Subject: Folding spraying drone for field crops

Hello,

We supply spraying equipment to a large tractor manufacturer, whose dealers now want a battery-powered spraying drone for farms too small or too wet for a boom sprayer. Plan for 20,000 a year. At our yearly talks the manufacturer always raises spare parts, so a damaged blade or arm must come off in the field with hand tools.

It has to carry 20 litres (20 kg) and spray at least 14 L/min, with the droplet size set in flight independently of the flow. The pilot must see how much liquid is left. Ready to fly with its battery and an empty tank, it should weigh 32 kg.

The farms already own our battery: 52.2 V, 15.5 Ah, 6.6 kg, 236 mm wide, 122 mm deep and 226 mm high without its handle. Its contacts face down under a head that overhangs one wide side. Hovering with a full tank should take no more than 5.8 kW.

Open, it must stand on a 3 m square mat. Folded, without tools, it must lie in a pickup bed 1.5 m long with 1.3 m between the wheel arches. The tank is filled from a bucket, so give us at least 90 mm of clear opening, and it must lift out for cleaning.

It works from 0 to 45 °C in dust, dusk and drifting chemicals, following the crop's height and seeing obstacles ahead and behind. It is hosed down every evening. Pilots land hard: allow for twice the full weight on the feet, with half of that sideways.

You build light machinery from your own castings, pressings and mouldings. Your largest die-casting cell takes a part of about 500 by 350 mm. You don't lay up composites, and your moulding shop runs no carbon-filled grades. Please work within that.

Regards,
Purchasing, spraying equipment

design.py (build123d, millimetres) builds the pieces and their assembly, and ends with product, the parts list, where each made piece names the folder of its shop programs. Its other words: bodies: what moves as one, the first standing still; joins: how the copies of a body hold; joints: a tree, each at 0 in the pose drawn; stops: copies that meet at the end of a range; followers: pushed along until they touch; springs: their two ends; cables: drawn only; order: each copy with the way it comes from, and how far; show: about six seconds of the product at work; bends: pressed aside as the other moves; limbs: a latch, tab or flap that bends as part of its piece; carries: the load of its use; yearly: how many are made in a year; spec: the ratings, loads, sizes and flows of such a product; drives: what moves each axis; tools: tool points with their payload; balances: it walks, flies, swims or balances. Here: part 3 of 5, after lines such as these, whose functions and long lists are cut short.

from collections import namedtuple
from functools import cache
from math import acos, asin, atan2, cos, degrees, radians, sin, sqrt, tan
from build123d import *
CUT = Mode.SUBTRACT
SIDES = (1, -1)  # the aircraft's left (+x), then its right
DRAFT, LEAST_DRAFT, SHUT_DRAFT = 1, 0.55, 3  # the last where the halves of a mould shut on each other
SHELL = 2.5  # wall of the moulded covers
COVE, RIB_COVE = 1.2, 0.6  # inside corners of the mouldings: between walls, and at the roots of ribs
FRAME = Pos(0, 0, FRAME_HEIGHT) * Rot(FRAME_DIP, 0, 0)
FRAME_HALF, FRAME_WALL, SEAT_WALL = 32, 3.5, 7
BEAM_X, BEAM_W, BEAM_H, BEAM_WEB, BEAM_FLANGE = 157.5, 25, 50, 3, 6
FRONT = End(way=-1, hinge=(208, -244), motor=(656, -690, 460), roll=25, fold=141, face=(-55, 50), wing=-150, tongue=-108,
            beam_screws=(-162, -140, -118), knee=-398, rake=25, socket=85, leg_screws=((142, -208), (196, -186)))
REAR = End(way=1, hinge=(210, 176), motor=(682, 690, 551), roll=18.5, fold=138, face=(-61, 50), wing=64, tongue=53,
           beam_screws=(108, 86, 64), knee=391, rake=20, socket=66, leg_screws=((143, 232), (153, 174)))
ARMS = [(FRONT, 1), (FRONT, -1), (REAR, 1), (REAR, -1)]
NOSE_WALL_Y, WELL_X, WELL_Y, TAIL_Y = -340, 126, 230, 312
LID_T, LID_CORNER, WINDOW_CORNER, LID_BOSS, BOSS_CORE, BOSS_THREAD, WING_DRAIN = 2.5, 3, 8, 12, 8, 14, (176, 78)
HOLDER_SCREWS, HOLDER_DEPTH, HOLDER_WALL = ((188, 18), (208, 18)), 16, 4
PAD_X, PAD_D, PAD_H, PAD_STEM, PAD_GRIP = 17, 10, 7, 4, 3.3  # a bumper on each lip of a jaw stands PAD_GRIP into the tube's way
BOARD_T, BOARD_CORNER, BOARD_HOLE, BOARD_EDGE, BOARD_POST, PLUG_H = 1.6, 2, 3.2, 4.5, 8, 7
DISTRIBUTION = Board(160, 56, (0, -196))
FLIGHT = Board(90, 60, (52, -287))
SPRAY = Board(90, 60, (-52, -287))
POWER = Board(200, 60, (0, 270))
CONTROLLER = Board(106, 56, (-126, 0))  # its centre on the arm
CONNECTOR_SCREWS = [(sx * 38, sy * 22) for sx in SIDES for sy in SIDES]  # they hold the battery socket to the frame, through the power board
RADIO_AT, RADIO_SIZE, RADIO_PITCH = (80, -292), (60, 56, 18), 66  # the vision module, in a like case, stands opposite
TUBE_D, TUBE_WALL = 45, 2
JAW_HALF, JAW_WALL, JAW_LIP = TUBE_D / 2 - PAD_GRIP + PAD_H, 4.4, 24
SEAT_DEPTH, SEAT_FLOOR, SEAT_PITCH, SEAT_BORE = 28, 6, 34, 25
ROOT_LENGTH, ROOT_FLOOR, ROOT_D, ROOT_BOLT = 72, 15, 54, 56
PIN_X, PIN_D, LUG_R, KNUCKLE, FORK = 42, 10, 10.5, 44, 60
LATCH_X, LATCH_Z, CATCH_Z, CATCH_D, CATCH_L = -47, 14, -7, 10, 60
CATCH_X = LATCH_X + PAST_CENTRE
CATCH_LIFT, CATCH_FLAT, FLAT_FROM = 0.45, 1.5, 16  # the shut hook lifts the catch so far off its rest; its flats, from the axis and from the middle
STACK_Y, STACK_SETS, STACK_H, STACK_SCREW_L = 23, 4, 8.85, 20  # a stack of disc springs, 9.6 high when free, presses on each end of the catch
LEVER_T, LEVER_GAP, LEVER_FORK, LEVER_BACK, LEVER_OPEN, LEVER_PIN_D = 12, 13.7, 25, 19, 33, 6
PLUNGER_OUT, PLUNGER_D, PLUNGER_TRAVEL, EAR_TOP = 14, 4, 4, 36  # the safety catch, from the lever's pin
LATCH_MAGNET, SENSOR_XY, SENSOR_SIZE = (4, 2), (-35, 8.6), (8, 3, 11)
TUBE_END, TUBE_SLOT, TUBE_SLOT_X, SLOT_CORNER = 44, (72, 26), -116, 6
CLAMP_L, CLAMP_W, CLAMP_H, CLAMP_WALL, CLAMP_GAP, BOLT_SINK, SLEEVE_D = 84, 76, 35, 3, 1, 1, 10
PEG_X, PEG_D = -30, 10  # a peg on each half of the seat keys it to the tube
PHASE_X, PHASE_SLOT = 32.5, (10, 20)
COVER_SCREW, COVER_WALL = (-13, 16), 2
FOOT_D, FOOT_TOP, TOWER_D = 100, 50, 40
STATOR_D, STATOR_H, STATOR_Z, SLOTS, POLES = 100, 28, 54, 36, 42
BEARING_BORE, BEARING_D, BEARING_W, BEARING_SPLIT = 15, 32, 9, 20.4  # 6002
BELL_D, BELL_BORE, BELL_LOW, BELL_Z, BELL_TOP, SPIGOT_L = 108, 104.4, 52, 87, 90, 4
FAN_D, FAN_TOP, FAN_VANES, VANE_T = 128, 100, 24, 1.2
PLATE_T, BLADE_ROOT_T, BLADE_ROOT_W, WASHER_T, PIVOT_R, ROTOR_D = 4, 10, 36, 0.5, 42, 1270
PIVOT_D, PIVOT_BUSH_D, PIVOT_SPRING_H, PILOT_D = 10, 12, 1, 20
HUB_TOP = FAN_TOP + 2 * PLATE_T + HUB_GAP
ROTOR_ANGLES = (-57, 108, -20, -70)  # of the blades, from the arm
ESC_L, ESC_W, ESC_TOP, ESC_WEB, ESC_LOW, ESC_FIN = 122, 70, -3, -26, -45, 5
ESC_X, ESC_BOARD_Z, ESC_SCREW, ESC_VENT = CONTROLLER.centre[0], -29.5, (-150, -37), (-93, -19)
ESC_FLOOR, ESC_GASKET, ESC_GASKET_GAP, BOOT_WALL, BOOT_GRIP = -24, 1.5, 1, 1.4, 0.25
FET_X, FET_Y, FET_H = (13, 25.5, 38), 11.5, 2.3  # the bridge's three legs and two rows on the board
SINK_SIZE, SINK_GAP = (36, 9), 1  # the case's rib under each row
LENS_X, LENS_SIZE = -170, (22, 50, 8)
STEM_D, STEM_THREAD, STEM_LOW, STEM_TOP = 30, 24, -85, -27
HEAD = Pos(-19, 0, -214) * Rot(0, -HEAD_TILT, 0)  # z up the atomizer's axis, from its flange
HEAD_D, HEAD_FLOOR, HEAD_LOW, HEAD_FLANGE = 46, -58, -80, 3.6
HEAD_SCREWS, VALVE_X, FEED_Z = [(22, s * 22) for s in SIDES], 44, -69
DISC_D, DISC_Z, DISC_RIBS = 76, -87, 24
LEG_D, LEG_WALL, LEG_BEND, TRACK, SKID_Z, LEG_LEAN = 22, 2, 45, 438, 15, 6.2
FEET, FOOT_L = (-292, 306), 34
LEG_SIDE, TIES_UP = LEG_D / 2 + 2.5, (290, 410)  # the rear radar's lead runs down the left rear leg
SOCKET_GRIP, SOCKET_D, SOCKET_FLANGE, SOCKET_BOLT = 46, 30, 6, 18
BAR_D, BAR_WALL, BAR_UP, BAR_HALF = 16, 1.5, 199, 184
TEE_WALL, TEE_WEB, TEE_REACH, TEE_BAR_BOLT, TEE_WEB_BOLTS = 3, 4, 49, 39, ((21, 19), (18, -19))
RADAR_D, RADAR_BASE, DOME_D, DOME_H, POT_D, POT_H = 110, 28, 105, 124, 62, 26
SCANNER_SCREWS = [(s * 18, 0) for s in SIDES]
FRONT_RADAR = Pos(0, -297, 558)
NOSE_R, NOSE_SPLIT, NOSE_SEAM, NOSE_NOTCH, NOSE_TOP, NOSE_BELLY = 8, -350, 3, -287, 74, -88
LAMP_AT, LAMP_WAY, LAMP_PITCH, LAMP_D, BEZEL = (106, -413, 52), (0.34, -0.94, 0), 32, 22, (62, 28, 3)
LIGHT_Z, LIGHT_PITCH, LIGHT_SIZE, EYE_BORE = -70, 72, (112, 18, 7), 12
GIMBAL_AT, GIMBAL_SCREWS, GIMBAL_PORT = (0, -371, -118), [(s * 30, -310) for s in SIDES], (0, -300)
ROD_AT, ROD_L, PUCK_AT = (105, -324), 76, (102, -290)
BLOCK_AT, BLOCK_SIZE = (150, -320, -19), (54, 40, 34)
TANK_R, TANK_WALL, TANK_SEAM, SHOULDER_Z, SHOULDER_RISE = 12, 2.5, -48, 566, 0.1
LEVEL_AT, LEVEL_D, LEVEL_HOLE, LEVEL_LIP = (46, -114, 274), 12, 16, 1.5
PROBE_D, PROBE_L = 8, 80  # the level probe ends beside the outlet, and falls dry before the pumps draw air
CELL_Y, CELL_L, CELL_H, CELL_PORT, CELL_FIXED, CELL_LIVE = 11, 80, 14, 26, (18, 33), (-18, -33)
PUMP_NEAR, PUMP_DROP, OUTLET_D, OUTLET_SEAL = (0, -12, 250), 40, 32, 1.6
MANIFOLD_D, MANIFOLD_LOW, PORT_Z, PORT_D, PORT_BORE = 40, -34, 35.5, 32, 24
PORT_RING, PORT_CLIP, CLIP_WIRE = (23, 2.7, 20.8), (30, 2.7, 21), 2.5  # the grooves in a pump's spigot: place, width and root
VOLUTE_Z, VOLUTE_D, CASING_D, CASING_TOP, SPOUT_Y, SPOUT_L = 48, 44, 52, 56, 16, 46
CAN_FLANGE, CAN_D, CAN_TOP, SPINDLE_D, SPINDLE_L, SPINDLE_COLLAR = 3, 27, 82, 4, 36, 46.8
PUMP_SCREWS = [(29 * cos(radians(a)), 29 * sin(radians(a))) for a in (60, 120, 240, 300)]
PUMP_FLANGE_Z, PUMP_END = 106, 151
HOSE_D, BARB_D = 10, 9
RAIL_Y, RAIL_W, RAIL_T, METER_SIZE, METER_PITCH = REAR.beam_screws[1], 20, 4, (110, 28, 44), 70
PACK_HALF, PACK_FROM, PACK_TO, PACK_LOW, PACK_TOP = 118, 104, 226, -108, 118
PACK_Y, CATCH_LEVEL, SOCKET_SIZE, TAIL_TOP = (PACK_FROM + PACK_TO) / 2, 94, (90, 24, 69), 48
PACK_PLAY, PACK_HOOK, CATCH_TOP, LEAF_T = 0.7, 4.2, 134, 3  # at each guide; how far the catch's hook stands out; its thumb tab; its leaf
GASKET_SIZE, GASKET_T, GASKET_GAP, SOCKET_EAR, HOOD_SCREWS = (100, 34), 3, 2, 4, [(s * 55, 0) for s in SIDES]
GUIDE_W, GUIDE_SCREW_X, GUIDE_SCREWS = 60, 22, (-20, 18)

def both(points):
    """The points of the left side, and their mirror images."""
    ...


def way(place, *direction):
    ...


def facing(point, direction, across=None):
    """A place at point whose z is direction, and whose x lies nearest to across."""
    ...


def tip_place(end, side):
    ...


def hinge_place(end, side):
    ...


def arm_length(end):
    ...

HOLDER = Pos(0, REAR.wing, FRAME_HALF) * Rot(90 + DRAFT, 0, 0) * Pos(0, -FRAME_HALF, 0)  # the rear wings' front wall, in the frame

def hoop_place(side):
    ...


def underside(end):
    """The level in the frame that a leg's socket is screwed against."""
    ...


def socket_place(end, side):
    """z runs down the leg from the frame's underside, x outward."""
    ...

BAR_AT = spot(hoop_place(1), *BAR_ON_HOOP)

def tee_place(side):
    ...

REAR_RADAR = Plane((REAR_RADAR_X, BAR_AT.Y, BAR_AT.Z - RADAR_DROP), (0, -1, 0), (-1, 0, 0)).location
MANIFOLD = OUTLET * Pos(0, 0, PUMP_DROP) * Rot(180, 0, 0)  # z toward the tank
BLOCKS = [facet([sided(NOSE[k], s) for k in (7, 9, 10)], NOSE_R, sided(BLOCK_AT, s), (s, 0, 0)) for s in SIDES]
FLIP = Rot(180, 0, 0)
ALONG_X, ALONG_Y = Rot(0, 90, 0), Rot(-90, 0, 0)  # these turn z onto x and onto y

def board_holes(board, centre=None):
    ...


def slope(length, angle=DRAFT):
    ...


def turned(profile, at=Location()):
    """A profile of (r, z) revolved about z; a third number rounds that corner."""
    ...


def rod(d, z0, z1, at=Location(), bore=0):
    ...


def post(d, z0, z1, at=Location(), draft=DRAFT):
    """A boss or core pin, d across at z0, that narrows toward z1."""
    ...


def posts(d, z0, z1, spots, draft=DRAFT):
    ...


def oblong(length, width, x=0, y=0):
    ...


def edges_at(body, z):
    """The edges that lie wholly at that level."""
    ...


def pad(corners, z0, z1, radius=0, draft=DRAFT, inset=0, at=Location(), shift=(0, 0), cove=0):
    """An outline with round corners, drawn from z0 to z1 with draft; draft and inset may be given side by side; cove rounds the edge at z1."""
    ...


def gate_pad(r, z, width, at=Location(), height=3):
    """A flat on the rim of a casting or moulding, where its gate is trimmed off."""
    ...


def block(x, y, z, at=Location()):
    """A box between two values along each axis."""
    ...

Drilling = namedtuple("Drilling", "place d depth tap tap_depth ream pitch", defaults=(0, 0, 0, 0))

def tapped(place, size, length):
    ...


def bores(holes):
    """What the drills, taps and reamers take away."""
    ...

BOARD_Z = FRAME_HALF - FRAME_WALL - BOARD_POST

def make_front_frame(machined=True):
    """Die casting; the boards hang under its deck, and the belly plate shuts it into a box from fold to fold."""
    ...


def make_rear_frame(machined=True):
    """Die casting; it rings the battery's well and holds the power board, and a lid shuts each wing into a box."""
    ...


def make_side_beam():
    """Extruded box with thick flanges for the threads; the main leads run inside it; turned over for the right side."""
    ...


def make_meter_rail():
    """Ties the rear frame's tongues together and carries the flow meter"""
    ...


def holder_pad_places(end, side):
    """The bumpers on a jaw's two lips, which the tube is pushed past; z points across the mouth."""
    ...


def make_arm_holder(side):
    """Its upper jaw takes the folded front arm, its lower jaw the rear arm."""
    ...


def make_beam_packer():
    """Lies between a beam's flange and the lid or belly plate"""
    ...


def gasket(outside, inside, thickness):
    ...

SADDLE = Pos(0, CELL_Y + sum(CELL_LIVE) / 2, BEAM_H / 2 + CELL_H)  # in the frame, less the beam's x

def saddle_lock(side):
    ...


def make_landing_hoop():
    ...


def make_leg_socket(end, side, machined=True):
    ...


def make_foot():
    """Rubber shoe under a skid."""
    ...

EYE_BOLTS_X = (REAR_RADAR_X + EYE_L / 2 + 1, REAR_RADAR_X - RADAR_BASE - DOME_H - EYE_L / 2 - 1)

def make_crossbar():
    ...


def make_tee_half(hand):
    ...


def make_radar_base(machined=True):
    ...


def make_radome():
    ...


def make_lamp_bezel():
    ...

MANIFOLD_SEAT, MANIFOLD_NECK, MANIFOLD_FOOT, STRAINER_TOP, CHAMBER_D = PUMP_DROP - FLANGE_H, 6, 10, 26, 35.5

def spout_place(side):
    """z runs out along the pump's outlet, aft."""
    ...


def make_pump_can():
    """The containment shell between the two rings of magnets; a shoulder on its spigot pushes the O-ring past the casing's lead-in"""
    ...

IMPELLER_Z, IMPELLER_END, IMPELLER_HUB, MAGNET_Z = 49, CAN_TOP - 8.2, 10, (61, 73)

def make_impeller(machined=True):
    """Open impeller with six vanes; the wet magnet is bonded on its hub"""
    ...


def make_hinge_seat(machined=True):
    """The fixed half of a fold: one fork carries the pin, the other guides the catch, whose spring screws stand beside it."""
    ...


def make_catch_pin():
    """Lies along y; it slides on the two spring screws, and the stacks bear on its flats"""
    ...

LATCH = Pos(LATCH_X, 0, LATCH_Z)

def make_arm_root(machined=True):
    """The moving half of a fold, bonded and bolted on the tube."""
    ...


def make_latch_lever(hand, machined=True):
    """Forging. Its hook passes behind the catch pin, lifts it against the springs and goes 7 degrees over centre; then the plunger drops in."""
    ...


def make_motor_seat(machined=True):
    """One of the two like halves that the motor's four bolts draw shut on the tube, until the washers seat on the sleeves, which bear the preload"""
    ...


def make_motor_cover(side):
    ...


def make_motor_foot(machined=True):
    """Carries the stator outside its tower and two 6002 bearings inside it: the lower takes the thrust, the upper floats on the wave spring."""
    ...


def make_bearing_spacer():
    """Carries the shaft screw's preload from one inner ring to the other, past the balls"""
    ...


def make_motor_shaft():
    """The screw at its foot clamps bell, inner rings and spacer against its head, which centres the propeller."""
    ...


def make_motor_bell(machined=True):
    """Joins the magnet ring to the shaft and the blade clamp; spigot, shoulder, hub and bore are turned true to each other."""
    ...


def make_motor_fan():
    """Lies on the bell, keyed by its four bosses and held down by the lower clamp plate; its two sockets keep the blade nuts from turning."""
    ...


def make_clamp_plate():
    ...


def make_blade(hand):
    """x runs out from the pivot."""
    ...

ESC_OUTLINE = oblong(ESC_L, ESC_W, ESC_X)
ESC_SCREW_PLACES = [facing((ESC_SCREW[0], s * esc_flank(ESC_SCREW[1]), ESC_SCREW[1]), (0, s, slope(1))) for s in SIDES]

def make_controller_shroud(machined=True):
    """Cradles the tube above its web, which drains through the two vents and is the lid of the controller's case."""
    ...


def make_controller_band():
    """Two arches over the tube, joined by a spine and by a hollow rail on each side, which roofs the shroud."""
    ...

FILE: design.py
def make_controller_boot():
    """Its neck seals in the tube's slot and its foot in the shroud's; it keeps the terminals dry and off the carbon"""
    slot, top = oblong(*TUBE_SLOT), -14.5
    with BuildPart() as boot:
        add([pad(slot, ESC_FLOOR, z, SLOT_CORNER + BOOT_GRIP, LEAST_DRAFT, -BOOT_GRIP) for z in (ESC_WEB, top)])
        add(pad(slot, ESC_FLOOR, -TUBE_D / 2, SLOT_CORNER + 2, inset=-2))
        add(pad(slot, ESC_WEB, top, SLOT_CORNER + BOOT_GRIP - BOOT_WALL, LEAST_DRAFT, BOOT_WALL - BOOT_GRIP), mode=CUT)
    return boot.part


ESC_GASKET_SIZES = [(ESC_L - 2 * inset, ESC_W - 2 * inset) for inset in (3.3, 7)]


def make_controller_gasket():
    """Between the case's rim and the shroud's web"""
    return gasket(*ESC_GASKET_SIZES, ESC_GASKET)


SINKS, SINK_Z = [(ESC_X + FET_X[1], s * FET_Y) for s in SIDES], ESC_BOARD_Z - FET_H - SINK_GAP
CASE_HOLES = [*[tapped(place * Pos(0, 0, -SHELL - 0.1), 3, 9) for place in ESC_SCREW_PLACES],
              *[tapped(Pos(x, y, ESC_BOARD_Z), 3, 6) for x, y in board_holes(CONTROLLER)]]


def make_controller_case(machined=True):
    """Finned tray for the speed controller's board, with a rib up to each row of transistors and a window for the arm lamp."""
    floor, rim = ESC_LOW + 2, ESC_WEB - ESC_GASKET_GAP
    with BuildPart() as case:
        add(pad(ESC_OUTLINE, ESC_LOW, rim, 3.5, inset=SHELL + 0.1))
        add(pad(ESC_OUTLINE, rim, floor, 2, 2, SHELL + 2.2), mode=CUT)
        add(posts(7.5, floor, ESC_BOARD_Z, board_holes(CONTROLLER), 2))
        add([pad(oblong(*SINK_SIZE, *p), SINK_Z, floor, 1, -2) for p in SINKS])
        add([pad(oblong(8, 6, ESC_SCREW[0], s * 28), floor, ESC_SCREW[1] + 4, 1, 2) for s in SIDES])
        add([pad(oblong(2.6, 60, x), ESC_LOW, ESC_LOW - ESC_FIN, draft=4) for x in range(-152, -70, 8)])
        add(pad(oblong(12, 30, LENS_X + 1), floor, ESC_LOW, 2, 3), mode=CUT)
        if machined:
            add(bores(CASE_HOLES), mode=CUT)
    return case.part


def make_lamp_lens():
    length, width, depth = LENS_SIZE
    with BuildPart() as lens:
        add(pad(oblong(length, width), 0, -depth, 6, 15))
        fillet(lens.edges().group_by(Axis.Z)[0], 3)
        add(gate_pad(length / 2, 0, 4, height=-1.8))
        add(pad(oblong(length, width), 0, 2.2 - depth, 4, 18, 2.2, cove=COVE), mode=CUT)
    return lens.part


# ---------------------------------------------------------------- lance and atomizer

def lance_body(wall):
    """Stem and fin as one solid: sections of z, the stem's centre and radius, the fin's centre."""
    lean = 0.18
    with BuildPart() as body:
        for z, stem_x, stem_r, fin_x in ((STEM_LOW - wall, -2, 18.2, 2), (-225, -18, 23, 31)):
            fin_r = stem_r - lean * (fin_x - stem_x)
            (ax, ay), (bx, by) = ((x + (r - wall) * lean, (r - wall) * sqrt(1 - lean ** 2)) for x, r in ((stem_x, stem_r), (fin_x, fin_r)))
            with BuildSketch(Plane.XY.offset(z)):
                with BuildLine():
                    ThreePointArc((ax, ay), (stem_x - stem_r + wall, 0), (ax, -ay))
                    Line((ax, -ay), (bx, -by))
                    ThreePointArc((bx, -by), (fin_x + fin_r - wall, 0), (bx, by))
                    Line((bx, by), (ax, ay))
                make_face()
        loft(ruled=True)
    return body.part


def lance_slot():
    """The fin's open edge, where the hose and the valve show."""
    return pad(oblong(90, 22), 90, 14, 3, at=Pos(0, 0, -154) * ALONG_X)


LANCE_EAR, LANCE_DRAIN = 5.9, Plane.XY.offset(HEAD.position.Z - 3.5)  # the rim is cut back at its lowest point, so that it drains
LANCE_HOLES = [Drilling(HEAD * Pos(x, y) * FLIP, 2.3, LANCE_EAR + 0.5) for x, y in HEAD_SCREWS]


def make_lance(machined=True):
    r, up, stock = STEM_D / 2, way(HEAD.inverse(), 0, 0, 1), 0 if machined else 0.15
    with BuildPart() as lance:
        add(lance_body(0))
        add(turned([(0, STEM_LOW - 1), (r + 0.3, STEM_LOW - 1), (r - 0.3, -CLAMP_H), (STEM_THREAD / 2 + 2 * stock, -CLAMP_H),
                    (STEM_THREAD / 2 + stock, STEM_TOP), (0, STEM_TOP)]))
        fillet(edges_at(lance, STEM_LOW).filter_by(lambda edge: edge.is_closed), COVE)
        split(bisect_by=Plane(HEAD))
        split(bisect_by=LANCE_DRAIN)
        add(pad(oblong(9, 2 * HEAD_SCREWS[0][1] + 8, HEAD_SCREWS[0][0]), 0, LANCE_EAR, 3, 2, at=HEAD, shift=(LANCE_EAR * up.X / up.Z, 0)))
        with BuildPart(mode=CUT) as room:
            add(lance_body(SHELL))
            fillet(edges_at(room, STEM_LOW - SHELL), COVE)
        add(turned([(0, STEM_LOW - 5), (r - 2.4, STEM_LOW - 5), (r - 3, -CLAMP_H - 4, 3), (9.2, -CLAMP_H - 1), (9, STEM_TOP), (0, STEM_TOP)]), mode=CUT)
        add(lance_slot(), mode=CUT)
        if machined:
            add(bores(LANCE_HOLES), mode=CUT)
    return lance.part


FEED = facing((HEAD_D / 2 - slope(-FEED_Z - HEAD_FLANGE, 1.5), 0, FEED_Z), (1, 0, -slope(1, 1.5)), (0, 0, 1))
HOUSING_HOLES = [Drilling(FEED, 8, 4)]
ATOMIZER_SCREWS = [(0, s * 11) for s in SIDES]


def make_atomizer_housing(machined=True):
    """The motor stands on its floor; the liquid enters the skirt below and falls on the disc."""
    r, floor = HEAD_D / 2, HEAD_FLOOR
    flange = [(-26, -13), (-12, -26), (28, -27), (VALVE_X + 20, -11), (VALVE_X + 20, 11), (28, 27), (-12, 26), (-26, 13)]
    with BuildPart() as housing:
        add(pad(flange, 0, -HEAD_FLANGE, 10, 3))
        add(post(HEAD_D, -HEAD_FLANGE, HEAD_LOW, draft=1.5))
        add([post(HEAD_D - 5, 0, floor, draft=1.5), post(HEAD_D - 8.4, HEAD_LOW, floor - 3, draft=0.6)], mode=CUT)
        fillet([edge for z in (-HEAD_FLANGE, floor, floor - 3) for edge in edges_at(housing, z) if edge.is_closed], COVE)
        add([post(9, floor, floor - 3), *posts(3.5, floor, floor - 3, ATOMIZER_SCREWS)], mode=CUT)
        add([post(VALVE_STUD + 0.5, 0, -HEAD_FLANGE, Pos(VALVE_X, 0)), *posts(3.3, 0, -HEAD_FLANGE, HEAD_SCREWS)], mode=CUT)
        if machined:
            add(bores(HOUSING_HOLES), mode=CUT)
    return housing.part


DISC_SHAFT, DISC_FLAT, DISC_HUB = 5, 2, 8  # the motor's shaft, its flat from the axis, the hub's height


def make_spray_disc():
    """The lower layer: its ribs form the channels that fling the liquid out."""
    r = DISC_D / 2
    with BuildPart() as disc:
        add(turned([(0, 0), (r, 0), (r - 0.1, 1.6), (5, 1.6), (4.8, DISC_HUB), (0, DISC_HUB)]))
        with BuildSketch(Plane.XY.offset(1.6)):
            with PolarLocations(r - 11, DISC_RIBS):
                Rectangle(20, 1.2)
        extrude(amount=1.8)
        with BuildSketch():
            Circle(DISC_SHAFT / 2 + 0.06)
            split(bisect_by=Plane.YZ.offset(DISC_FLAT + 0.06), keep=Keep.BOTTOM)
        extrude(amount=DISC_HUB, mode=CUT)
    return disc.part


def make_disc_cover():
    """The upper layer, welded on the ribs; the liquid enters through its middle."""
    with BuildPart() as cover:
        with BuildSketch():
            Circle(DISC_D / 2 - 3)
            Circle(19, mode=CUT)
        extrude(amount=1.4)
    return cover.part


# ---------------------------------------------------------------- bought parts

def hexagon(across, z0, z1):
    with BuildPart() as feature:
        with BuildSketch(Plane.XY.offset(z0)):
            RegularPolygon(across / 2, 6, major_radius=False)
        extrude(amount=z1 - z0)
    return feature.part


@cache
def make_cap_screw(d, length):
    """ISO 4762"""
    head, key = {4: (7, 3), 5: (8.5, 4), 6: (10, 5)}[d]
    with BuildPart() as screw:
        add(turned([(0, -length), (d / 2, -length), (d / 2, 0), (head / 2, 0), (head / 2, 0.9 * d), (0.45 * head, d), (0, d)]))
        add(hexagon(key, 0.45 * d, d), mode=CUT)
    return screw.part


@cache
def make_button_screw(d, length):
    """ISO 7380"""
    head, key = {3: (5.7, 2), 4: (7.6, 2.5), 5: (9.5, 3), 6: (10.5, 4)}[d]
    with BuildPart() as screw:
        add(turned([(0, -length), (d / 2, -length), (d / 2, 0), (head / 2, 0), (head / 2, 0.08 * d), (0.45 * head, 0.22 * d), (0.24 * head, 0.55 * d), (0, 0.55 * d)]))
        add(hexagon(key, 0.2 * d, d), mode=CUT)
    return screw.part


@cache
def make_tapping_screw(d, length):
    with BuildPart() as screw:
        add(turned([(0, -length), (0.1 * d, -length), (d / 2, 0.8 * d - length), (d / 2, 0), (0.95 * d, 0), (0.95 * d, 0.48 * d), (0.62 * d, 0.83 * d), (0, 0.83 * d)]))
        with BuildSketch(Plane.XY.offset(0.4 * d)):
            Rectangle(d, 0.2 * d)
            Rectangle(0.2 * d, d)
        extrude(amount=d, mode=CUT)
    return screw.part


@cache
def make_lock_nut(d):
    """ISO 10511"""
    across, body, height = {4: (7, 3.2, 5), 5: (8, 4.7, 6.2), 8: (13, 6.8, 9.2)}[d]
    with BuildPart() as nut:
        add([hexagon(across, 0, body), post(0.94 * across, body, height, draft=18)])
        Hole(d / 2)
    return nut.part


@cache
def make_thin_nut(d, across, height):
    with BuildPart() as nut:
        add(hexagon(across, 0, height))
        Hole(d / 2)
    return nut.part


def make_shoulder_screw(d, length, thread, thread_length, head, head_height):
    """ISO 7379; the head bears on z = 0."""
    with BuildPart() as screw:
        add([rod(head, 0, head_height), rod(d, -length, 0), rod(thread, -length - thread_length, -length)])
        add(hexagon(d / 2, 0.4 * head_height, head_height), mode=CUT)
    return screw.part


@cache
def make_insert(d, length):
    """Heat-set, flush with z = 0."""
    with BuildPart() as insert:
        add(rod(d + 1, -length, 0, bore=d))
    return insert.part


@cache
def make_ring(bore, d, height):
    """A washer, spacer, ring magnet or bearing ring."""
    with BuildPart() as ring:
        with BuildSketch():
            Circle(d / 2)
            Circle(bore / 2, mode=CUT)
        extrude(amount=height)
    return ring.part


def make_bearing_ring(seat, track):
    with BuildPart() as ring:
        add(turned([(seat / 2, 0), (track / 2, 0), (track / 2, 2), (track / 2 - 2, BEARING_W / 2), (track / 2, BEARING_W - 2), (track / 2, BEARING_W), (seat / 2, BEARING_W)]))
    return ring.part


PLUNGER_NOSE = (LEVER_FORK - LEVER_GAP) / 2


def make_plunger_body():
    """Its hexagon seats on z = 0"""
    with BuildPart() as body:
        add([rod(8, -PLUNGER_NOSE, 0), hexagon(10, 0, 4)])
        add([rod(PLUNGER_D + 0.05, -PLUNGER_NOSE, 4), rod(6, -2, PLUNGER_TRAVEL - 1)], mode=CUT)
    return body.part


def make_plunger_pin():
    """Sprung out into the shut lever; pulled and given a quarter turn, it stays back"""
    r, tip = PLUNGER_D / 2 - 0.02, -PLUNGER_NOSE - PLUNGER_TRAVEL
    with BuildPart() as pin:
        add(turned([(0, tip), (r - 0.4, tip), (r, tip + 0.4), (r, -2), (2.9, -2), (2.9, -1), (r, -1), (r, 4), (4, 4), (4, 8), (7, 9), (7, 12, 1), (0, 12)]))
    return pin.part


@cache
def make_rubber_pad():
    r, barb = PAD_STEM / 2, -JAW_WALL - 0.1
    with BuildPart() as bumper:
        add(turned([(0, barb - 2.5), (r - 0.6, barb - 2.5), (r + 0.6, barb), (r, barb), (r, 0), (PAD_D / 2, 0), (PAD_D / 2, PAD_H, 1), (0, PAD_H)]))
    return bumper.part


@cache
def make_grommet(d, length):
    """Lines a hole of that size; its flange lies on z = 0"""
    r = d / 2 + 0.04
    with BuildPart() as grommet:
        add(turned([(r - 0.9, -length), (r - 0.4, -length), (r, 1 - length), (r, 0), (r + 2, 0), (r + 2, 1.2), (r - 0.9, 1.2)]))
    return grommet.part


def make_phase_grommet():
    """Lines the slot in the motor's foot that the phase leads pass"""
    with BuildPart() as grommet:
        add([pad(oblong(*PHASE_SLOT), 3, 0, 4, 3, -1.04), pad(oblong(*PHASE_SLOT), 3, 4.2, 5, 0, -2.2)])
        add(pad(oblong(*PHASE_SLOT), 0, 4.2, 3, 0), mode=CUT)
    return grommet.part


def make_blanking_plug():
    """Shuts the hole for a lance in a front motor cover."""
    r = STEM_D / 2 + 1
    with BuildPart() as plug:
        add(turned([(0, -1), (r + 2, -1), (r + 2, 0), (r, 0), (r, COVER_WALL + 0.5), (r + 2, COVER_WALL + 0.5), (r + 2, COVER_WALL + 1.5), (0, COVER_WALL + 1.5)]))
    return plug.part


def make_cable_tie():
    """Round a leg, with the lead at -x and the head at +x."""
    r = LEG_D / 2
    with BuildPart() as tie:
        with BuildSketch():
            for grow, mode in ((1.2, Mode.ADD), (0, CUT)):
                Circle(r + grow, mode=mode)
                with Locations((-LEG_SIDE / 2, 0)):
                    SlotCenterToCenter(LEG_SIDE, 4 + 2 * grow, mode=mode)
            with Locations((r + 3, 0)):
                Rectangle(5, 6)
            with Locations((r + 7, 0)):
                Rectangle(8, 1.2)
        extrude(amount=4.8)
    return tie.part


def make_hinge_bush():
    with BuildPart() as bush:
        add([rod(18, 0, 1), rod(PIN_D + 2, -11, 0)])
        Hole(PIN_D / 2 + 0.025)
    return bush.part


def make_lock_sensor():
    """Stands beside the hook, whose magnet faces it only with the arm open and the lever over centre"""
    with BuildPart() as sensor:
        add(pad(oblong(*SENSOR_SIZE[:2]), 0, SENSOR_SIZE[2], 1, 0))
    return sensor.part


@cache
def make_latch_magnet():
    with BuildPart() as magnet:
        Cylinder(LATCH_MAGNET[0] / 2, LATCH_MAGNET[1], align=(Align.CENTER, Align.CENTER, Align.MIN))
    return magnet.part


@cache
def make_disc_spring(d, bore, t, fitted):
    """DIN 2093, at its fitted height."""
    with BuildPart() as spring:
        add(turned([(d / 2, 0), (d / 2, t), (bore / 2, fitted), (bore / 2, fitted - t)]))
    return spring.part


@cache
def make_spring_stack():
    """Sets of three nested discs, turned alternately; the inner edges bear at both ends."""
    nest, step = 2.1, STACK_H / STACK_SETS
    cone = step - nest
    outer = [(6.25, cone), (6.25, 2 * step - cone), (3.6, 2 * step), (6.25, 2 * step + cone), (6.25, STACK_H - cone)]
    inner = [point for z in (3 * step, step) for point in ((3.1, z + cone), (5.8, z), (3.1, z - cone))]
    with BuildPart() as stack:
        add(turned([(3.1, 0), *outer, (3.1, STACK_H), *inner]))
    return stack.part


@cache
def make_gap_pad():
    """1.5 thick when free"""
    with BuildPart() as sheet:
        Box(*SINK_SIZE, SINK_GAP, align=(Align.CENTER, Align.CENTER, Align.MIN))
    return sheet.part


@cache
def make_hose_clip():
    with BuildPart() as clip:
        with BuildSketch():
            Circle(BARB_D / 2 + 0.7)
            with PolarLocations(BARB_D / 2 + 2.5, 2, 150, 120):
                Rectangle(5, 0.7)
            Circle(BARB_D / 2, mode=CUT)
            Rectangle(BARB_D, 0.6, align=(Align.MAX, Align.CENTER), mode=CUT)
        extrude(amount=6)
    return clip.part

def make_level_seal():
    """Its wall is squeezed from 2.5 to 2 between the sensor and the tank"""
    bore, r = LEVEL_D / 2 - 0.25, LEVEL_HOLE / 2 + 0.25
    with BuildPart() as seal:
        add(turned([(bore, -TANK_WALL - 2), (r - 0.5, -TANK_WALL - 2), (r + 0.5, -TANK_WALL), (r, -TANK_WALL), (r, 0), (11, 0), (11, LEVEL_LIP), (bore, LEVEL_LIP)]))
    return seal.part


def make_arm_tube(end):
    """Carbon tube, in the arm end's coordinates; left and right differ in the slant of the root's bolt."""
    start = -arm_length(end)
    with BuildPart() as tube:
        add(rod(TUBE_D, start + ROOT_FLOOR, TUBE_END, ALONG_X * Rot(0, 0, 90), TUBE_D - 2 * TUBE_WALL))
        add([rod(5.2, -30, 30, Pos(start + ROOT_BOLT, 0) * Rot(s * end.roll, 0, 0)) for s in SIDES], mode=CUT)
        add([pad(oblong(*TUBE_SLOT, TUBE_SLOT_X), 0, -30, SLOT_CORNER, 0), pad(oblong(14, PHASE_SLOT[1], PHASE_X - 1), 0, 30, 4, 0)], mode=CUT)
        add([pad(oblong(30, 22, -3), 0, -30, 10, 0), rod(PEG_D + 0.1, -30, 30, Pos(PEG_X, 0))], mode=CUT)
    return tube.part


def make_stator():
    """Laminations on a spoked hub, with a coil on each tooth"""
    r = STATOR_D / 2
    with BuildPart() as stator:
        with BuildSketch():
            Circle(r)
            Circle(TOWER_D / 2 + 0.02, mode=CUT)
            with PolarLocations(r - 4, SLOTS, 180 / SLOTS):
                Rectangle(12, 1, mode=CUT)
            with PolarLocations(30, 6):
                Circle(7, mode=CUT)
        extrude(amount=STATOR_H)
        with BuildSketch(Plane.XY.offset(-2.5)):
            with PolarLocations(r - 6, SLOTS):
                Rectangle(8, 5.4)
        extrude(amount=STATOR_H + 5)
    return stator.part


def make_magnet_ring():
    with BuildPart() as ring:
        add(rod(BELL_D, BELL_LOW, BELL_Z, bore=BELL_BORE))
        with BuildSketch(Plane.XY.offset(STATOR_Z)):
            with PolarLocations(STATOR_D / 2 + 1.4, POLES):
                Rectangle(2, 6)
        extrude(amount=STATOR_H)
    return ring.part


ATOMIZER_MOTOR = (37, 56)


def make_atomizer_motor():
    with BuildPart() as motor:
        add(rod(ATOMIZER_MOTOR[0], 0, ATOMIZER_MOTOR[1]))
        chamfer(edges_at(motor, 0), 0.8)
        add([rod(7.1, 0, 4), rod(24, 4, 48), *[rod(3, 0, 3.9, Pos(x, y)) for x, y in ATOMIZER_SCREWS]], mode=CUT)
    return motor.part


def make_atomizer_rotor():
    """In the atomizer's coordinates: rotor, shaft with a flat for the disc, and an M4 end."""
    with BuildPart() as rotor:
        add([rod(23, HEAD_FLOOR + 4.1, HEAD_FLOOR + 47.9), rod(7, DISC_Z + DISC_HUB, HEAD_FLOOR + 5), rod(DISC_SHAFT, DISC_Z + 0.3, DISC_Z + DISC_HUB), rod(4, DISC_Z - 7, DISC_Z + 1)])
        add(block((DISC_FLAT, 5), (-5, 5), (DISC_Z + 0.3, DISC_Z + DISC_HUB)), mode=CUT)
    return rotor.part


def make_cone_nut():
    with BuildPart() as nut:
        add(turned([(2, 0), (11, 0), (10, -4), (2.5, -16, 2), (0, -16), (0, -9), (2, -9)]))
    return nut.part


VALVE_H, VALVE_STUD = 42, 12


def make_valve():
    """Stands on the atomizer's flange: inlet barb above, M12 stud and outlet barb below."""
    with BuildPart() as valve:
        add([rod(18, 0, VALVE_H), rod(BARB_D, VALVE_H, VALVE_H + 14), rod(VALVE_STUD, -HEAD_FLANGE - 8, 0), rod(BARB_D, -HEAD_FLANGE - 19, 0)])
        add([pad(oblong(14, 14, 8), z, z + 9, 2, 0) for z in (13, 27)])
        Hole(3)
    return valve.part


ELBOW_OUT = VALVE_X - HEAD_D / 2 + 2


def make_feed_elbow():
    """z out of the housing's wall, x up toward the valve."""
    knee = Pos(0, 0, ELBOW_OUT)
    with BuildPart() as elbow:
        add(turned([(0, -8), (3.6, -8), (4.25, -4.2), (4.02, -4.2), (4.02, 0), (0, 0)]))  # its barb springs out behind the wall
        add([turned([(0, 0), (6, 0), (6, ELBOW_OUT - 9), (8, ELBOW_OUT - 8), (8, ELBOW_OUT + 8, 4), (0, ELBOW_OUT + 8)]), rod(BARB_D, 0, 20, knee * ALONG_X)])
        add([rod(5.5, -8, ELBOW_OUT + 3), rod(5, 0, 20, knee * ALONG_X)], mode=CUT)
    return elbow.part


def make_scanner_drive():
    """The radar's fixed part: motor, slip ring and socket, in the base's pot"""
    floor = 3 - POT_H
    with BuildPart() as drive:
        add([rod(50, floor, 14), rod(13.6, -POT_H - 10, floor)])
        add([rod(12.1, 8, 14), rod(24, -12, 8), *[rod(3, floor, floor + 7, Pos(x, y)) for x, y in SCANNER_SCREWS]], mode=CUT)
    return drive.part


def make_scanner_antenna():
    """The radar's turntable with its upright antenna and control boards"""
    with BuildPart() as antenna:
        add([rod(23, -11.9, 7.9), rod(12, 0, 18), rod(86, 18, 22), block((-41, 41), (-12, -6), (22, 138)), block((-34, 34), (4, 8), (22, 120)), block((-8, 8), (-6, 4), (22, 110))])
    return antenna.part


def make_spot_lamp():
    with BuildPart() as lamp:
        add(turned([(0, -12), (7.9, -12), (7.9, 0), (LAMP_D / 2, 0), (LAMP_D / 2, 2), (6, 4, 8), (0, 4.4)]))
    return lamp.part


def make_stereo_camera():
    with BuildPart() as camera:
        add(turned([(0, -12), (EYE_BORE / 2 - 0.05, -12), (EYE_BORE / 2 - 0.05, 0), (8, 0), (7.4, 2.5), (5, 2.5), (4.5, 1.5), (0, 2.2)]))
    return camera.part


def make_bottom_light():
    length, width, depth = LIGHT_SIZE
    with BuildPart() as light:
        add(pad(oblong(length, width), 0, depth - 2, 7, 12))
        add(pad(oblong(52, width - 5), depth - 2, depth, 4, 20))
        with GridLocations(LIGHT_PITCH, 0, 2, 1):
            Hole(2.25)
    return light.part


def make_gimbal_fork():
    """In the frame's coordinates: the base under the belly, two arms, the tilt motor on the left one."""
    axis = Pos(*GIMBAL_AT) * ALONG_X
    _, y, z = GIMBAL_AT
    arm = [(y - 4, z + 9), (y + 8, z - 9), (y + 52, NOSE_BELLY - 12), (y + 30, NOSE_BELLY - 4)]
    with BuildPart() as fork:
        add(pad(oblong(104, 76, 0, -308), NOSE_BELLY, NOSE_BELLY - 20, 10, 18))
        add([pad(arm, x, x + 7, 3, 0, at=Plane.YZ.location) for x in (28, -35)])
        add([turned([(0, s * 19), (r, s * 19), (r, s * 38, 3), (0, s * 38)], axis) for s, r in ((1, 18), (-1, 16))])
        add([rod(8.1, -30, 30, axis), *[rod(4, NOSE_BELLY - 10, NOSE_BELLY, Pos(*p)) for p in GIMBAL_SCREWS]], mode=CUT)
    return fork.part


def make_pilot_camera():
    with BuildPart() as camera:
        add([turned([(0, -18.9), (18, -18.9, 6), (18, 18.9, 6), (0, 18.9)], ALONG_X), rod(8, -29, 29, ALONG_X)])
        add(turned([(0, 0), (14, 0), (13, 22), (9, 22), (7, 20), (0, 21)], Rot(90, 0, 0)))
    return camera.part


def make_rod_antenna():
    with BuildPart() as antenna:
        add(turned([(0, -9), (4, -9), (4, 0), (7, 0), (6, 8), (4.4, 12), (3.8, ROD_L, 2.5), (0, ROD_L)]))
    return antenna.part


def make_side_antenna():
    with BuildPart() as antenna:
        add(pad(oblong(*BLOCK_SIZE[:2]), 0, BLOCK_SIZE[2], 6, [4, 12, 4, 12]))
        fillet(antenna.edges().group_by(Axis.Z)[-1], 4)
        add(rod(8, -8, 0))
    return antenna.part


def make_satellite_antenna():
    with BuildPart() as antenna:
        add(turned([(0, -9), (4, -9), (4, 0), (19, 0), (17, 16, 5), (0, 17)]))
    return antenna.part


def make_radio_module():
    length, width, height = RADIO_SIZE
    with BuildPart() as radio:
        add([pad(oblong(length, width), 0, height - 4, 4, 0), pad(oblong(12, RADIO_PITCH + 10), 0, 3, 4, 0)])
        with BuildSketch(Plane.XY.offset(height - 4)):
            with GridLocations(7, 0, 8, 1):
                Rectangle(2, width - 8)
        extrude(amount=4)
        with GridLocations(0, RADIO_PITCH, 1, 2):
            Hole(2.25)
    return radio.part


def make_load_cell():
    """Bar cell with a raised foot at its fixed end and a raised seat at its live end"""
    half = CELL_L / 2
    with BuildPart() as cell:
        with BuildSketch(Plane.YZ):
            Polygon((-half, 1), (12, 1), (12, 0), (half, 0), (half, CELL_H - 5), (12, CELL_H - 5), (8, CELL_H - 1), (-12, CELL_H - 1), (-12, CELL_H), (-half, CELL_H), align=None)
            with Locations((-2, CELL_H / 2)):
                SlotOverall(16, 8, mode=CUT)
        extrude(amount=7, both=True)
        add([*[rod(4.5, 0, CELL_H, Pos(0, y)) for y in CELL_FIXED], *[rod(4, 0, CELL_H, Pos(0, y)) for y in CELL_LIVE]], mode=CUT)
    return cell.part


def make_strainer():
    """A tube of mesh between the manifold's shoulder and the drain cap; the liquid passes it from the inside"""
    low = MANIFOLD_LOW - OUTLET_SEAL
    with BuildPart() as strainer:
        add([rod(27, low, STRAINER_TOP, bore=24), *[rod(31.4, z, z + 4, bore=24) for z in (low, STRAINER_TOP - 4)]])
        chamfer(edges_at(strainer, STRAINER_TOP).sort_by(SortBy.RADIUS)[-1], 1)
        add([block((-25, 25), (-3.5, 3.5), (low + 6, STRAINER_TOP - 6), Rot(0, 0, a)) for a in range(0, 180, 45)], mode=CUT)
    return strainer.part


@cache
def make_pump_clip():
    """A wire fork through the manifold's port and the spigot's groove; it pulls out toward +x"""
    half = (PORT_CLIP[2] + CLIP_WIRE) / 2 - 0.03
    with BuildPart() as clip:
        with BuildLine() as path:
            FilletPolyline((-16, half), (26, half), (26, -half), (-16, -half), radius=6)
        with BuildSketch(Plane(path.wire() @ 0, z_dir=(1, 0, 0))):
            Circle(CLIP_WIRE / 2)
        sweep(path=path.wire())
    return clip.part


def make_drain_cap():
    r = MANIFOLD_D / 2
    with BuildPart() as cap:
        add(turned([(0, 0), (r, 0), (r, 10), (r + 3, 10), (r + 2.7, -3, 1.5), (0, -3)]))
        add([pad(oblong(5, 3, r + 3), 10, -5, 0.8, at=Rot(0, 0, a)) for a in range(0, 360, 60)])
    return cap.part


def make_level_sensor():
    r, barb = LEVEL_D / 2, -LEVEL_LIP - TANK_WALL - 2
    with BuildPart() as sensor:
        add(turned([(0, -PROBE_L), (PROBE_D / 2, -PROBE_L, 3), (PROBE_D / 2, -19), (r - 1, -19), (r - 0.5, barb - 4), (r + 0.5, barb), (r, barb),
                    (r, 0), (11, 0), (11, 5.5), (8, 6.5), (8, 14.5, 3), (0, 14.5)]))
    return sensor.part


def make_cap_vent():
    with BuildPart() as vent:
        add(turned([(1.5, -6), (3.6, -6), (4.35, -3.05), (4.02, -3.05), (4.02, 0), (8, 0), (7, 7, 2), (1.5, 7)]))
    return vent.part


def make_pump_motor():
    """In the pump's coordinates: bell housing, motor with its lugged flange, and the driver's cap."""
    face = CASING_TOP + CAN_FLANGE
    with BuildPart() as motor:
        add(turned([(0, face), (34, face), (34, face + 7), (25, face + 8), (25, 76), (28, 78), (28, PUMP_FLANGE_Z - 5), (32, PUMP_FLANGE_Z - 4),
                    (32, PUMP_FLANGE_Z + 4), (26, PUMP_FLANGE_Z + 5), (26, 128), (0, 128)]))
        add(pad([(-16, 20), (-16, -20), (0, -52), (16, -20), (16, 20), (0, 45)], PUMP_FLANGE_Z - 3, PUMP_FLANGE_Z + 3, 5, 0))
        add(pad(oblong(58, 58), 128, PUMP_END - 8, 14, 0))
        add(pad(oblong(58, 58), PUMP_END - 8, PUMP_END, 14, 40))
        add(turned([(0, face), (20, face), (20, 90), (4.05, 90), (4.05, 94), (15, 94), (15, 122), (0, 122)]), mode=CUT)
        add([rod(3, face, face + 7, Pos(x, y)) for x, y in PUMP_SCREWS], mode=CUT)
    return motor.part


def make_pump_rotor():
    """The motor's rotor with the cup of driving magnets"""
    with BuildPart() as rotor:
        add(turned([(CAN_D / 2 + 0.5, MAGNET_Z[0]), (19, MAGNET_Z[0]), (19, 88), (4, 88), (4, 94.1), (14.5, 94.1), (14.5, 121.9), (0, 121.9),
                    (0, CAN_TOP + 2), (CAN_D / 2 + 0.5, CAN_TOP + 2)]))
    return rotor.part


def make_pump_spindle():
    """Shut in between the can's floor and the casing's spider; its collar takes the impeller's thrust"""
    with BuildPart() as spindle:
        add([rod(SPINDLE_D, CAN_TOP - 2 - SPINDLE_L, CAN_TOP - 2), rod(8, SPINDLE_COLLAR, IMPELLER_Z - 0.2)])
    return spindle.part


def make_o_ring(bore, cord):
    with BuildPart() as ring:
        Torus((bore + cord) / 2, cord / 2)
    return ring.part


METER_INLET_X, METER_OUTLET_Z = 28, -24


def make_flow_meter():
    """Hangs under the rail: two channels, in from below and out to each side"""
    length, width, height = METER_SIZE
    with BuildPart() as meter:
        add(pad(oblong(length, width), 0, -height, 5, 0))
        for s in SIDES:
            inlet, outlet = Pos(s * METER_INLET_X, 0), Pos(0, 0, METER_OUTLET_Z) * Rot(0, s * 90, 0)
            add([rod(BARB_D, -height - 14, -height, inlet), rod(BARB_D, length / 2, length / 2 + 14, outlet)])
            add([rod(6.5, -height - 14, METER_OUTLET_Z + 4, inlet), rod(6, METER_INLET_X, length / 2 + 14, outlet), rod(4, -10, 0, Pos(s * METER_PITCH / 2, 0))], mode=CUT)
    return meter.part


SOCKET_Z = -BOARD_Z + BOARD_T
SOCKET_TOP, SOCKET_ROOF = SOCKET_Z + SOCKET_SIZE[2], TAIL_TOP - SHELL - SOCKET_Z
BLADES_X = (-34, -22, -4, 4, 22, 34)  # the middle two carry the pack's data: current, charge and heat
SOCKET_PINS = {"VBAT": (18, 7.8), "GND": (-18, 7.8), "CANH": (3, 1), "CANL": (-3, 1)}  # x and diameter


def make_battery_socket():
    """Screwed to the frame through the power board; its shoulder carries the cover, and its blades are tapered to find the pack's floating contacts"""
    (length, width, height), roof = SOCKET_SIZE, SOCKET_ROOF - GASKET_GAP
    with BuildPart() as socket:
        add([pad(oblong(length, width), 0, height, 3, 0), pad(oblong(120, GASKET_SIZE[1]), roof - 8, roof, 3, 0), *posts(9, roof, SOCKET_ROOF, HOOD_SCREWS)])
        add([pad(oblong(10, 54, x), 0, SOCKET_EAR, 3, 0) for x in sorted({x for x, _ in CONNECTOR_SCREWS})])
        add([blade for x in BLADES_X for blade in (pad(oblong(2, 14, x), height, height + 13, draft=0), pad(oblong(2, 14, x), height + 13, height + 16, draft=[40, 13, 40, 13]))])
        add([rod(d, -3, 0, Pos(x, 0)) for x, d in SOCKET_PINS.values()])
        add([*[rod(4.5, 0, SOCKET_EAR, Pos(*p)) for p in CONNECTOR_SCREWS], *[rod(4, SOCKET_ROOF - 9, SOCKET_ROOF, Pos(*p)) for p in HOOD_SCREWS]], mode=CUT)
    return socket.part


def make_battery():
    """In the frame's coordinates: ribbed case, head with the plug, and handle; its four shoulders stand on the wings, either side of the guides."""
    depth, plug = PACK_TO - PACK_FROM, POWER.centre[1]
    with BuildPart() as pack:
        add(pad(oblong(2 * PACK_HALF, depth, 0, PACK_Y), PACK_LOW, PACK_TOP, 12, 0))
        chamfer(pack.edges().group_by(Axis.Z)[0], 10)
        chamfer(pack.edges().group_by(Axis.Z)[-1], 5)
        add(pad(oblong(150, 76, 0, PACK_TO + 26), TAIL_TOP + 3, PACK_TOP - 8, 8, [0, 12, 20, 12]))
        add([pad(oblong(2 * WELL_X + 12, 16, 0, PACK_Y + s * (GUIDE_W / 2 + 8.3)), FRAME_HALF + LID_T, 72, 2, [0, 21, 0, 21]) for s in SIDES])
        add([pad(oblong(2, 14, x, plug), SOCKET_TOP, SOCKET_TOP + 17, draft=0, inset=-2 * PACK_PLAY) for x in BLADES_X], mode=CUT)
        add([block((x + s, x + 3 * s), (plug - 5, plug + 5), (SOCKET_TOP + 4, SOCKET_TOP + 12)) for x in BLADES_X for s in SIDES])  # sprung jaws, floating in that room
        add([block((x - 4, x + 4), (y - 3, y + 3), (PACK_LOW + 16, 36)) for x in range(-90, 91, 18) for y in (PACK_FROM, PACK_TO)], mode=CUT)
        add(block((PACK_HALF - PACK_HOOK, PACK_HALF), (PACK_Y - 17, PACK_Y + 17), (CATCH_LEVEL - 0.4, CATCH_LEVEL + 12)), mode=CUT)
        with BuildSketch(Plane.XZ.offset(-PACK_Y)):
            with Locations((0, PACK_TOP)):
                RectangleRounded(170, 72, 24)
                RectangleRounded(146, 50, 14, mode=CUT)
        extrude(amount=11, both=True)
    return pack.part


# ---------------------------------------------------------------- boards

# Plated holes for the screw terminals and the battery socket, by net: x, y, diameter
TERMINAL_D, TERMINAL_H, TERMINAL_HOLE, LUG_T, LUG_D, LUG_L, LUG_OFFSET = 8, 6, 5.5, 1.2, 6, 10, 7.2
TERMINAL_ROWS = {("VBAT", "main"): -16.5, ("VBAT", "arm"): -7, ("GND", "arm"): 7, ("GND", "main"): 16.5}
CONTROLLER_PADS = {net: (x, 0, TERMINAL_HOLE) for net, x in zip(("GND", "VBAT", *"UVW"), (-10.5, 1, *FET_X))}
POWER_PADS, DISTRIBUTION_PADS = ({(*row, s): (s * x, y, TERMINAL_HOLE) for s in SIDES for row, y in TERMINAL_ROWS.items()} for x in (86, 66))
SOCKET_PADS = {net: (x, 0, d + 0.2) for net, (x, d) in SOCKET_PINS.items()}

# Keyed sockets: x, y. The controller's stands beside its terminals, the others on the component sides
CONTROLLER_PLUG = (-20, 0)
POWER_PLUGS = {**{(use, s): (s * x, y) for s in SIDES for use, x, y in (("trunk", 72, -24), ("arm", 26, -24), ("pump", 54, -24), ("atomizer", 62, 0), ("lock", 74, -14))},
               "radar": (54, 24), "meter": (0, -24)}
DISTRIBUTION_PLUGS = {**{(use, s): (s * x, y) for s in SIDES for use, x, y in (("trunk", 52, -23), ("arm", 55, 23), ("lock", 38, -23), ("board", 33, 22), ("lamp", 27, -23))},
                      "radar": (7, 23), "light": (-7, 23)}
FLIGHT_PLUGS = {"supply": (0, -23), "radio": (-26, -23), "gimbal": (26, -23), "vision": (-26, 23)}
SPRAY_PLUGS = {**{(use, s): (s * x, y) for s in SIDES for use, x, y in (("valve", 29, 23), ("cell", 14, 23))}, "supply": (0, -23), "level": (0, 23)}


def make_screw_terminal():
    """The lug lies on z = 0"""
    with BuildPart() as bush:
        add([rod(TERMINAL_D, -TERMINAL_H, 0), rod(TERMINAL_HOLE - 0.2, -TERMINAL_H - BOARD_T, -TERMINAL_H)])
        Hole(2)
    return bush.part


BARRELS = {"angle": Pos(LUG_OFFSET, 0, LUG_T), "straight": Pos(LUG_OFFSET, 0, LUG_D / 2 - 0.2) * ALONG_X}  # z runs out along the lead


@cache
def make_lug(kind):
    with BuildPart() as eye:
        add([rod(TERMINAL_D, 0, LUG_T), block((0, LUG_OFFSET), (-2.5, 2.5), (0, LUG_T)), rod(LUG_D, -LUG_T, LUG_L, BARRELS[kind])])
        Hole(2.15)
    return eye.part


def lug_place(x, y, _):
    """On a terminal of the frame's boards, pointing outboard."""
    return Pos(x, y, BOARD_T + TERMINAL_H) * Rot(0, 0, 0 if x > 0 else 180)


CONTROLLER_LUGS = {net: Pos(x, y, -TERMINAL_H) * FLIP * Rot(0, 0, 90 + 180 * k) for k, (net, (x, y, _)) in enumerate(CONTROLLER_PADS.items())}


def make_board(board, pads=None, screws=()):
    with BuildPart() as bare:
        with BuildSketch():
            RectangleRounded(board.length, board.width, BOARD_CORNER)
            with Locations(board_holes(board, (0, 0))):
                Circle(BOARD_HOLE / 2, mode=CUT)
            for x, y, d in [*(pads or {}).values(), *[(*p, 4.3) for p in screws]]:
                with Locations((x, y)):
                    Circle(d / 2, mode=CUT)
        extrude(amount=BOARD_T)
    return bare.part


# ---------------------------------------------------------------- assembly

TIPS = [tip_place(*arm) for arm in ARMS]
HINGES = [hinge_place(*arm) for arm in ARMS]
ROTORS = [tip * Rot(0, 0, angle) for tip, angle in zip(TIPS, ROTOR_ANGLES)]
PIVOTS = [rotor * Rot(0, 0, a) * Pos(PIVOT_R, 0) for rotor in ROTORS for a in (0, 180)]
UPRIGHT = [Rot(-90 if way(hinge, 0, 1, 0).Z > 0 else 90, 0, 0) for hinge in HINGES]  # the bolts' heads are on top
PINS, LEVER_PINS, ROOT_BOLTS = ([hinge * at * up for hinge, up in zip(HINGES, UPRIGHT)] for at in (Pos(PIN_X, 0), LATCH, Pos(0, 0, ROOT_BOLT)))
HEADS = [tip * HEAD for tip in TIPS[2:]]
LEGS = [(end, s) for s in SIDES for end in (FRONT, REAR)]
SOCKET_BOLTS = [socket_place(end, s) * Pos(0, 0, end.socket - SOCKET_BOLT) * ALONG_X for end, s in LEGS]
SOCKET_R = SOCKET_D / 2 + slope(SOCKET_BOLT + 4)
FOOT_PLACES = [hoop_place(s) * Pos(x, 0) * Rot(90 - 90 * s, 0, 0) for s in SIDES for x in FEET]
TEES = [tee_place(s) for s in SIDES]
EYES = [facing((x, BAR_AT.Y, BAR_AT.Z), (0, -1, 0)) for x in EYE_BOLTS_X]
RADARS = [FRONT_RADAR, REAR_RADAR]
HOLDER_PADS = [FRAME * HOLDER * place for arm in ARMS for place in holder_pad_places(*arm)]
GUIDES = [FRAME * Plane((s * WELL_X, PACK_Y, 0), (0, -s, 0), (-s, 0, 0)).location for s in SIDES]
BEAMS = [FRAME * Pos(s * BEAM_X, 0) for s in SIDES]
BEAMS_TURNED = [place * Rot(0, 90 - 90 * s, 0) for place, s in zip(BEAMS, SIDES)]
TANK_LOCKS = [place * SADDLE * saddle_lock(s) for place, s in zip(BEAMS, SIDES)]
PUMPS = [MANIFOLD * Plane((0, 0, 0), (0, s, 0), (s, 0, 0)).location for s in SIDES]
PUMP_CLIPS = [place * Pos(0, 0, PORT_CLIP[0]) * Rot(0, 0, 90 - 90 * s) for place, s in zip(PUMPS, SIDES)]
METER = FRAME * Pos(0, RAIL_Y, -FRAME_HALF - RAIL_T)
DISTRIBUTION_AT, FLIGHT_AT, SPRAY_AT = (FRAME * Pos(*board.centre, BOARD_Z) * FLIP for board in (DISTRIBUTION, FLIGHT, SPRAY))
POWER_AT = FRAME * Pos(*POWER.centre, -BOARD_Z)
CONTROLLER_AT = Pos(ESC_X, 0, ESC_BOARD_Z + BOARD_T) * FLIP
ANGLE_LUGS = [tip * CONTROLLER_AT * place for tip in TIPS for place in CONTROLLER_LUGS.values()]
STRAIGHT_LUGS = [board * lug_place(*hole) for board, pads in ((POWER_AT, POWER_PADS), (DISTRIBUTION_AT, DISTRIBUTION_PADS)) for hole in pads.values()]
PLUNGERS = [hinge * LATCH * Pos(0, 0, PLUNGER_OUT) * up * Rot(90 + 90 * end.way, 0, 0) * Pos(0, 0, LEVER_FORK / 2)
            for hinge, up, (end, _) in zip(HINGES, UPRIGHT, ARMS)]  # the rear ones point down, clear of the folded front arms
STACKS = [hinge * Pos(CATCH_X, s * STACK_Y, CATCH_Z + CATCH_FLAT) for hinge in HINGES for s in SIDES]
SENSOR_AT = Pos(*SENSOR_XY, SEAT_FLOOR - SEAT_DEPTH)
RODS = [FRAME * Pos(x, y, NOSE_BELLY) * FLIP for x, y in both([ROD_AT])]
PUCKS = [FRAME * Pos(x, y, NOSE_TOP) for x, y in both([PUCK_AT])]
CLIPS = [place for k, s in enumerate(SIDES) for place in (  # in the liquid's order; z points to the barb's tip
    PUMPS[k] * spout_place(s) * Pos(0, 0, SPOUT_L - 11.5), METER * Pos(s * METER_INLET_X, 0, -METER_SIZE[2] - 2) * FLIP,
    METER * Pos(s * (METER_SIZE[0] / 2 + 2), 0, METER_OUTLET_Z) * Rot(0, s * 90, 90), HEADS[k] * Pos(VALVE_X, 0, VALVE_H + 2),
    HEADS[k] * Pos(VALVE_X, 0, -HEAD_FLANGE - 9) * FLIP, HEADS[k] * FEED * Pos(9, 0, ELBOW_OUT) * Rot(0, 90, 180))]
ANTENNAS = [*RODS, *[FRAME * place for place in BLOCKS], *PUCKS]

if __name__ == "__main__":
    beam, hoop, foot = make_side_beam(), make_landing_hoop(), make_foot()
    tee_a, tee_b, radar_base, radome, bezel = make_tee_half(1), make_tee_half(-1), make_radar_base(), make_radome(), make_lamp_bezel()
    seat, root, left_lever, right_lever = make_hinge_seat(), make_arm_root(), make_latch_lever(1), make_latch_lever(-1)
    front_tube, rear_tube, motor_seat = make_arm_tube(FRONT), make_arm_tube(REAR), make_motor_seat()
    left_cover, right_cover, motor_foot, shaft = make_motor_cover(1), make_motor_cover(-1), make_motor_foot(), make_motor_shaft()
    bell, fan, plate, anticlockwise, clockwise = make_motor_bell(), make_motor_fan(), make_clamp_plate(), make_blade(1), make_blade(-1)
    shroud, band, case, lens = make_controller_shroud(), make_controller_band(), make_controller_case(), make_lamp_lens()
    lance, housing, disc, disc_cover = make_lance(), make_atomizer_housing(), make_spray_disc(), make_disc_cover()
    packer, bearing_spacer, blade_bolt = make_beam_packer(), make_bearing_spacer(), make_shoulder_screw(PIVOT_D - 0.03, HUB_TOP - FAN_TOP, 8, 13, 16, 7)
    can, impeller, controller = make_pump_can(), make_impeller(), make_board(CONTROLLER, CONTROLLER_PADS)
    boot, case_gasket, terminal = make_controller_boot(), make_controller_gasket(), make_screw_terminal()
    stator, magnet_ring, bush, catch_pin, lock_sensor = make_stator(), make_magnet_ring(), make_hinge_bush(), make_catch_pin(), make_lock_sensor()
    hinge_pin, lever_pin = make_shoulder_screw(PIN_D, FORK, 8, 13, 16, 7), make_shoulder_screw(LEVER_PIN_D, LEVER_FORK, 5, 9.5, 10, 4.5)
    stack_screw, plunger_body, plunger_pin = make_shoulder_screw(6, STACK_SCREW_L, 5, 9.5, 10, 4.5), make_plunger_body(), make_plunger_pin()
    inner_ring, outer_ring = make_bearing_ring(BEARING_BORE, BEARING_SPLIT), make_bearing_ring(BEARING_D, BEARING_SPLIT + 0.1)
    assembly = Compound(children=[
        FRAME * make_rear_frame(),  # Rear frame-1
        FRAME * make_front_frame(),  # Front frame-1
        *[place * beam for place in BEAMS_TURNED],  # Side beam
        METER * make_meter_rail(),  # Meter rail-1
        *[place * Pos(0, y, FRAME_HALF) * make_button_screw(5, 14) for place in BEAMS for y in FRONT.beam_screws],  # Beam screw
        *[place * Pos(0, y, -FRAME_HALF) * FLIP * make_button_screw(5, 14) for place in BEAMS for y in REAR.beam_screws[::2]],  # Beam screw
        *[METER * Pos(s * BEAM_X, 0) * FLIP * make_button_screw(5, 18) for s in SIDES],  # Rail screw
        FRAME * HOLDER * make_arm_holder(1),  # Arm holder left-1
        FRAME * HOLDER * make_arm_holder(-1),  # Arm holder right-1
        *[place * make_rubber_pad() for place in HOLDER_PADS],  # Holder pad
        *[FRAME * HOLDER * Pos(x, y, HOLDER_WALL) * make_button_screw(4, 10) for x, y in both(HOLDER_SCREWS)],  # Holder screw
        *[hoop_place(s) * hoop for s in SIDES],  # Landing hoop
        socket_place(FRONT, 1) * make_leg_socket(FRONT, 1),  # Front socket left-1
        socket_place(FRONT, -1) * make_leg_socket(FRONT, -1),  # Front socket right-1
        socket_place(REAR, 1) * make_leg_socket(REAR, 1),  # Rear socket left-1
        socket_place(REAR, -1) * make_leg_socket(REAR, -1),  # Rear socket right-1
        *[place * Pos(0, 0, SOCKET_R) * make_button_screw(5, 40) for place in SOCKET_BOLTS],  # Leg bolt
        *[place * FLIP * Pos(0, 0, SOCKET_R) * make_lock_nut(5) for place in SOCKET_BOLTS],  # Leg nut
        *[FRAME * Pos(s * x, y, underside(end) - SOCKET_FLANGE) * FLIP * make_cap_screw(6, 20) for end, s in LEGS for x, y in end.leg_screws],  # Socket screw
        *[hoop_place(s) * Pos(x, 0) * ALONG_Y * foot for s in SIDES for x in FEET],  # Foot
        *[place * Pos(0, 0, LEG_D / 2 + 3) * make_button_screw(4, 35) for place in FOOT_PLACES],  # Foot bolt
        *[place * FLIP * Pos(0, 0, LEG_D / 2 + 3) * make_lock_nut(4) for place in FOOT_PLACES],  # Foot nut
        Pos(0, BAR_AT.Y, BAR_AT.Z) * make_crossbar(),  # Crossbar-1
        *[place * tee_a for place in TEES],  # Tee half A
        *[place * tee_b for place in TEES],  # Tee half B

        *[place * Pos(0, 0, LEG_D / 2 + TEE_WALL) * make_button_screw(4, 35) for place in TEES],  # Tee leg bolt
        *[place * Pos(TEE_BAR_BOLT, 0, BAR_D / 2 + TEE_WALL) * make_button_screw(4, 30) for place in TEES],  # Tee bar bolt
        *[place * Pos(x, y, TEE_WEB) * make_button_screw(4, 14) for place in TEES for x, y in TEE_WEB_BOLTS],  # Tee web bolt
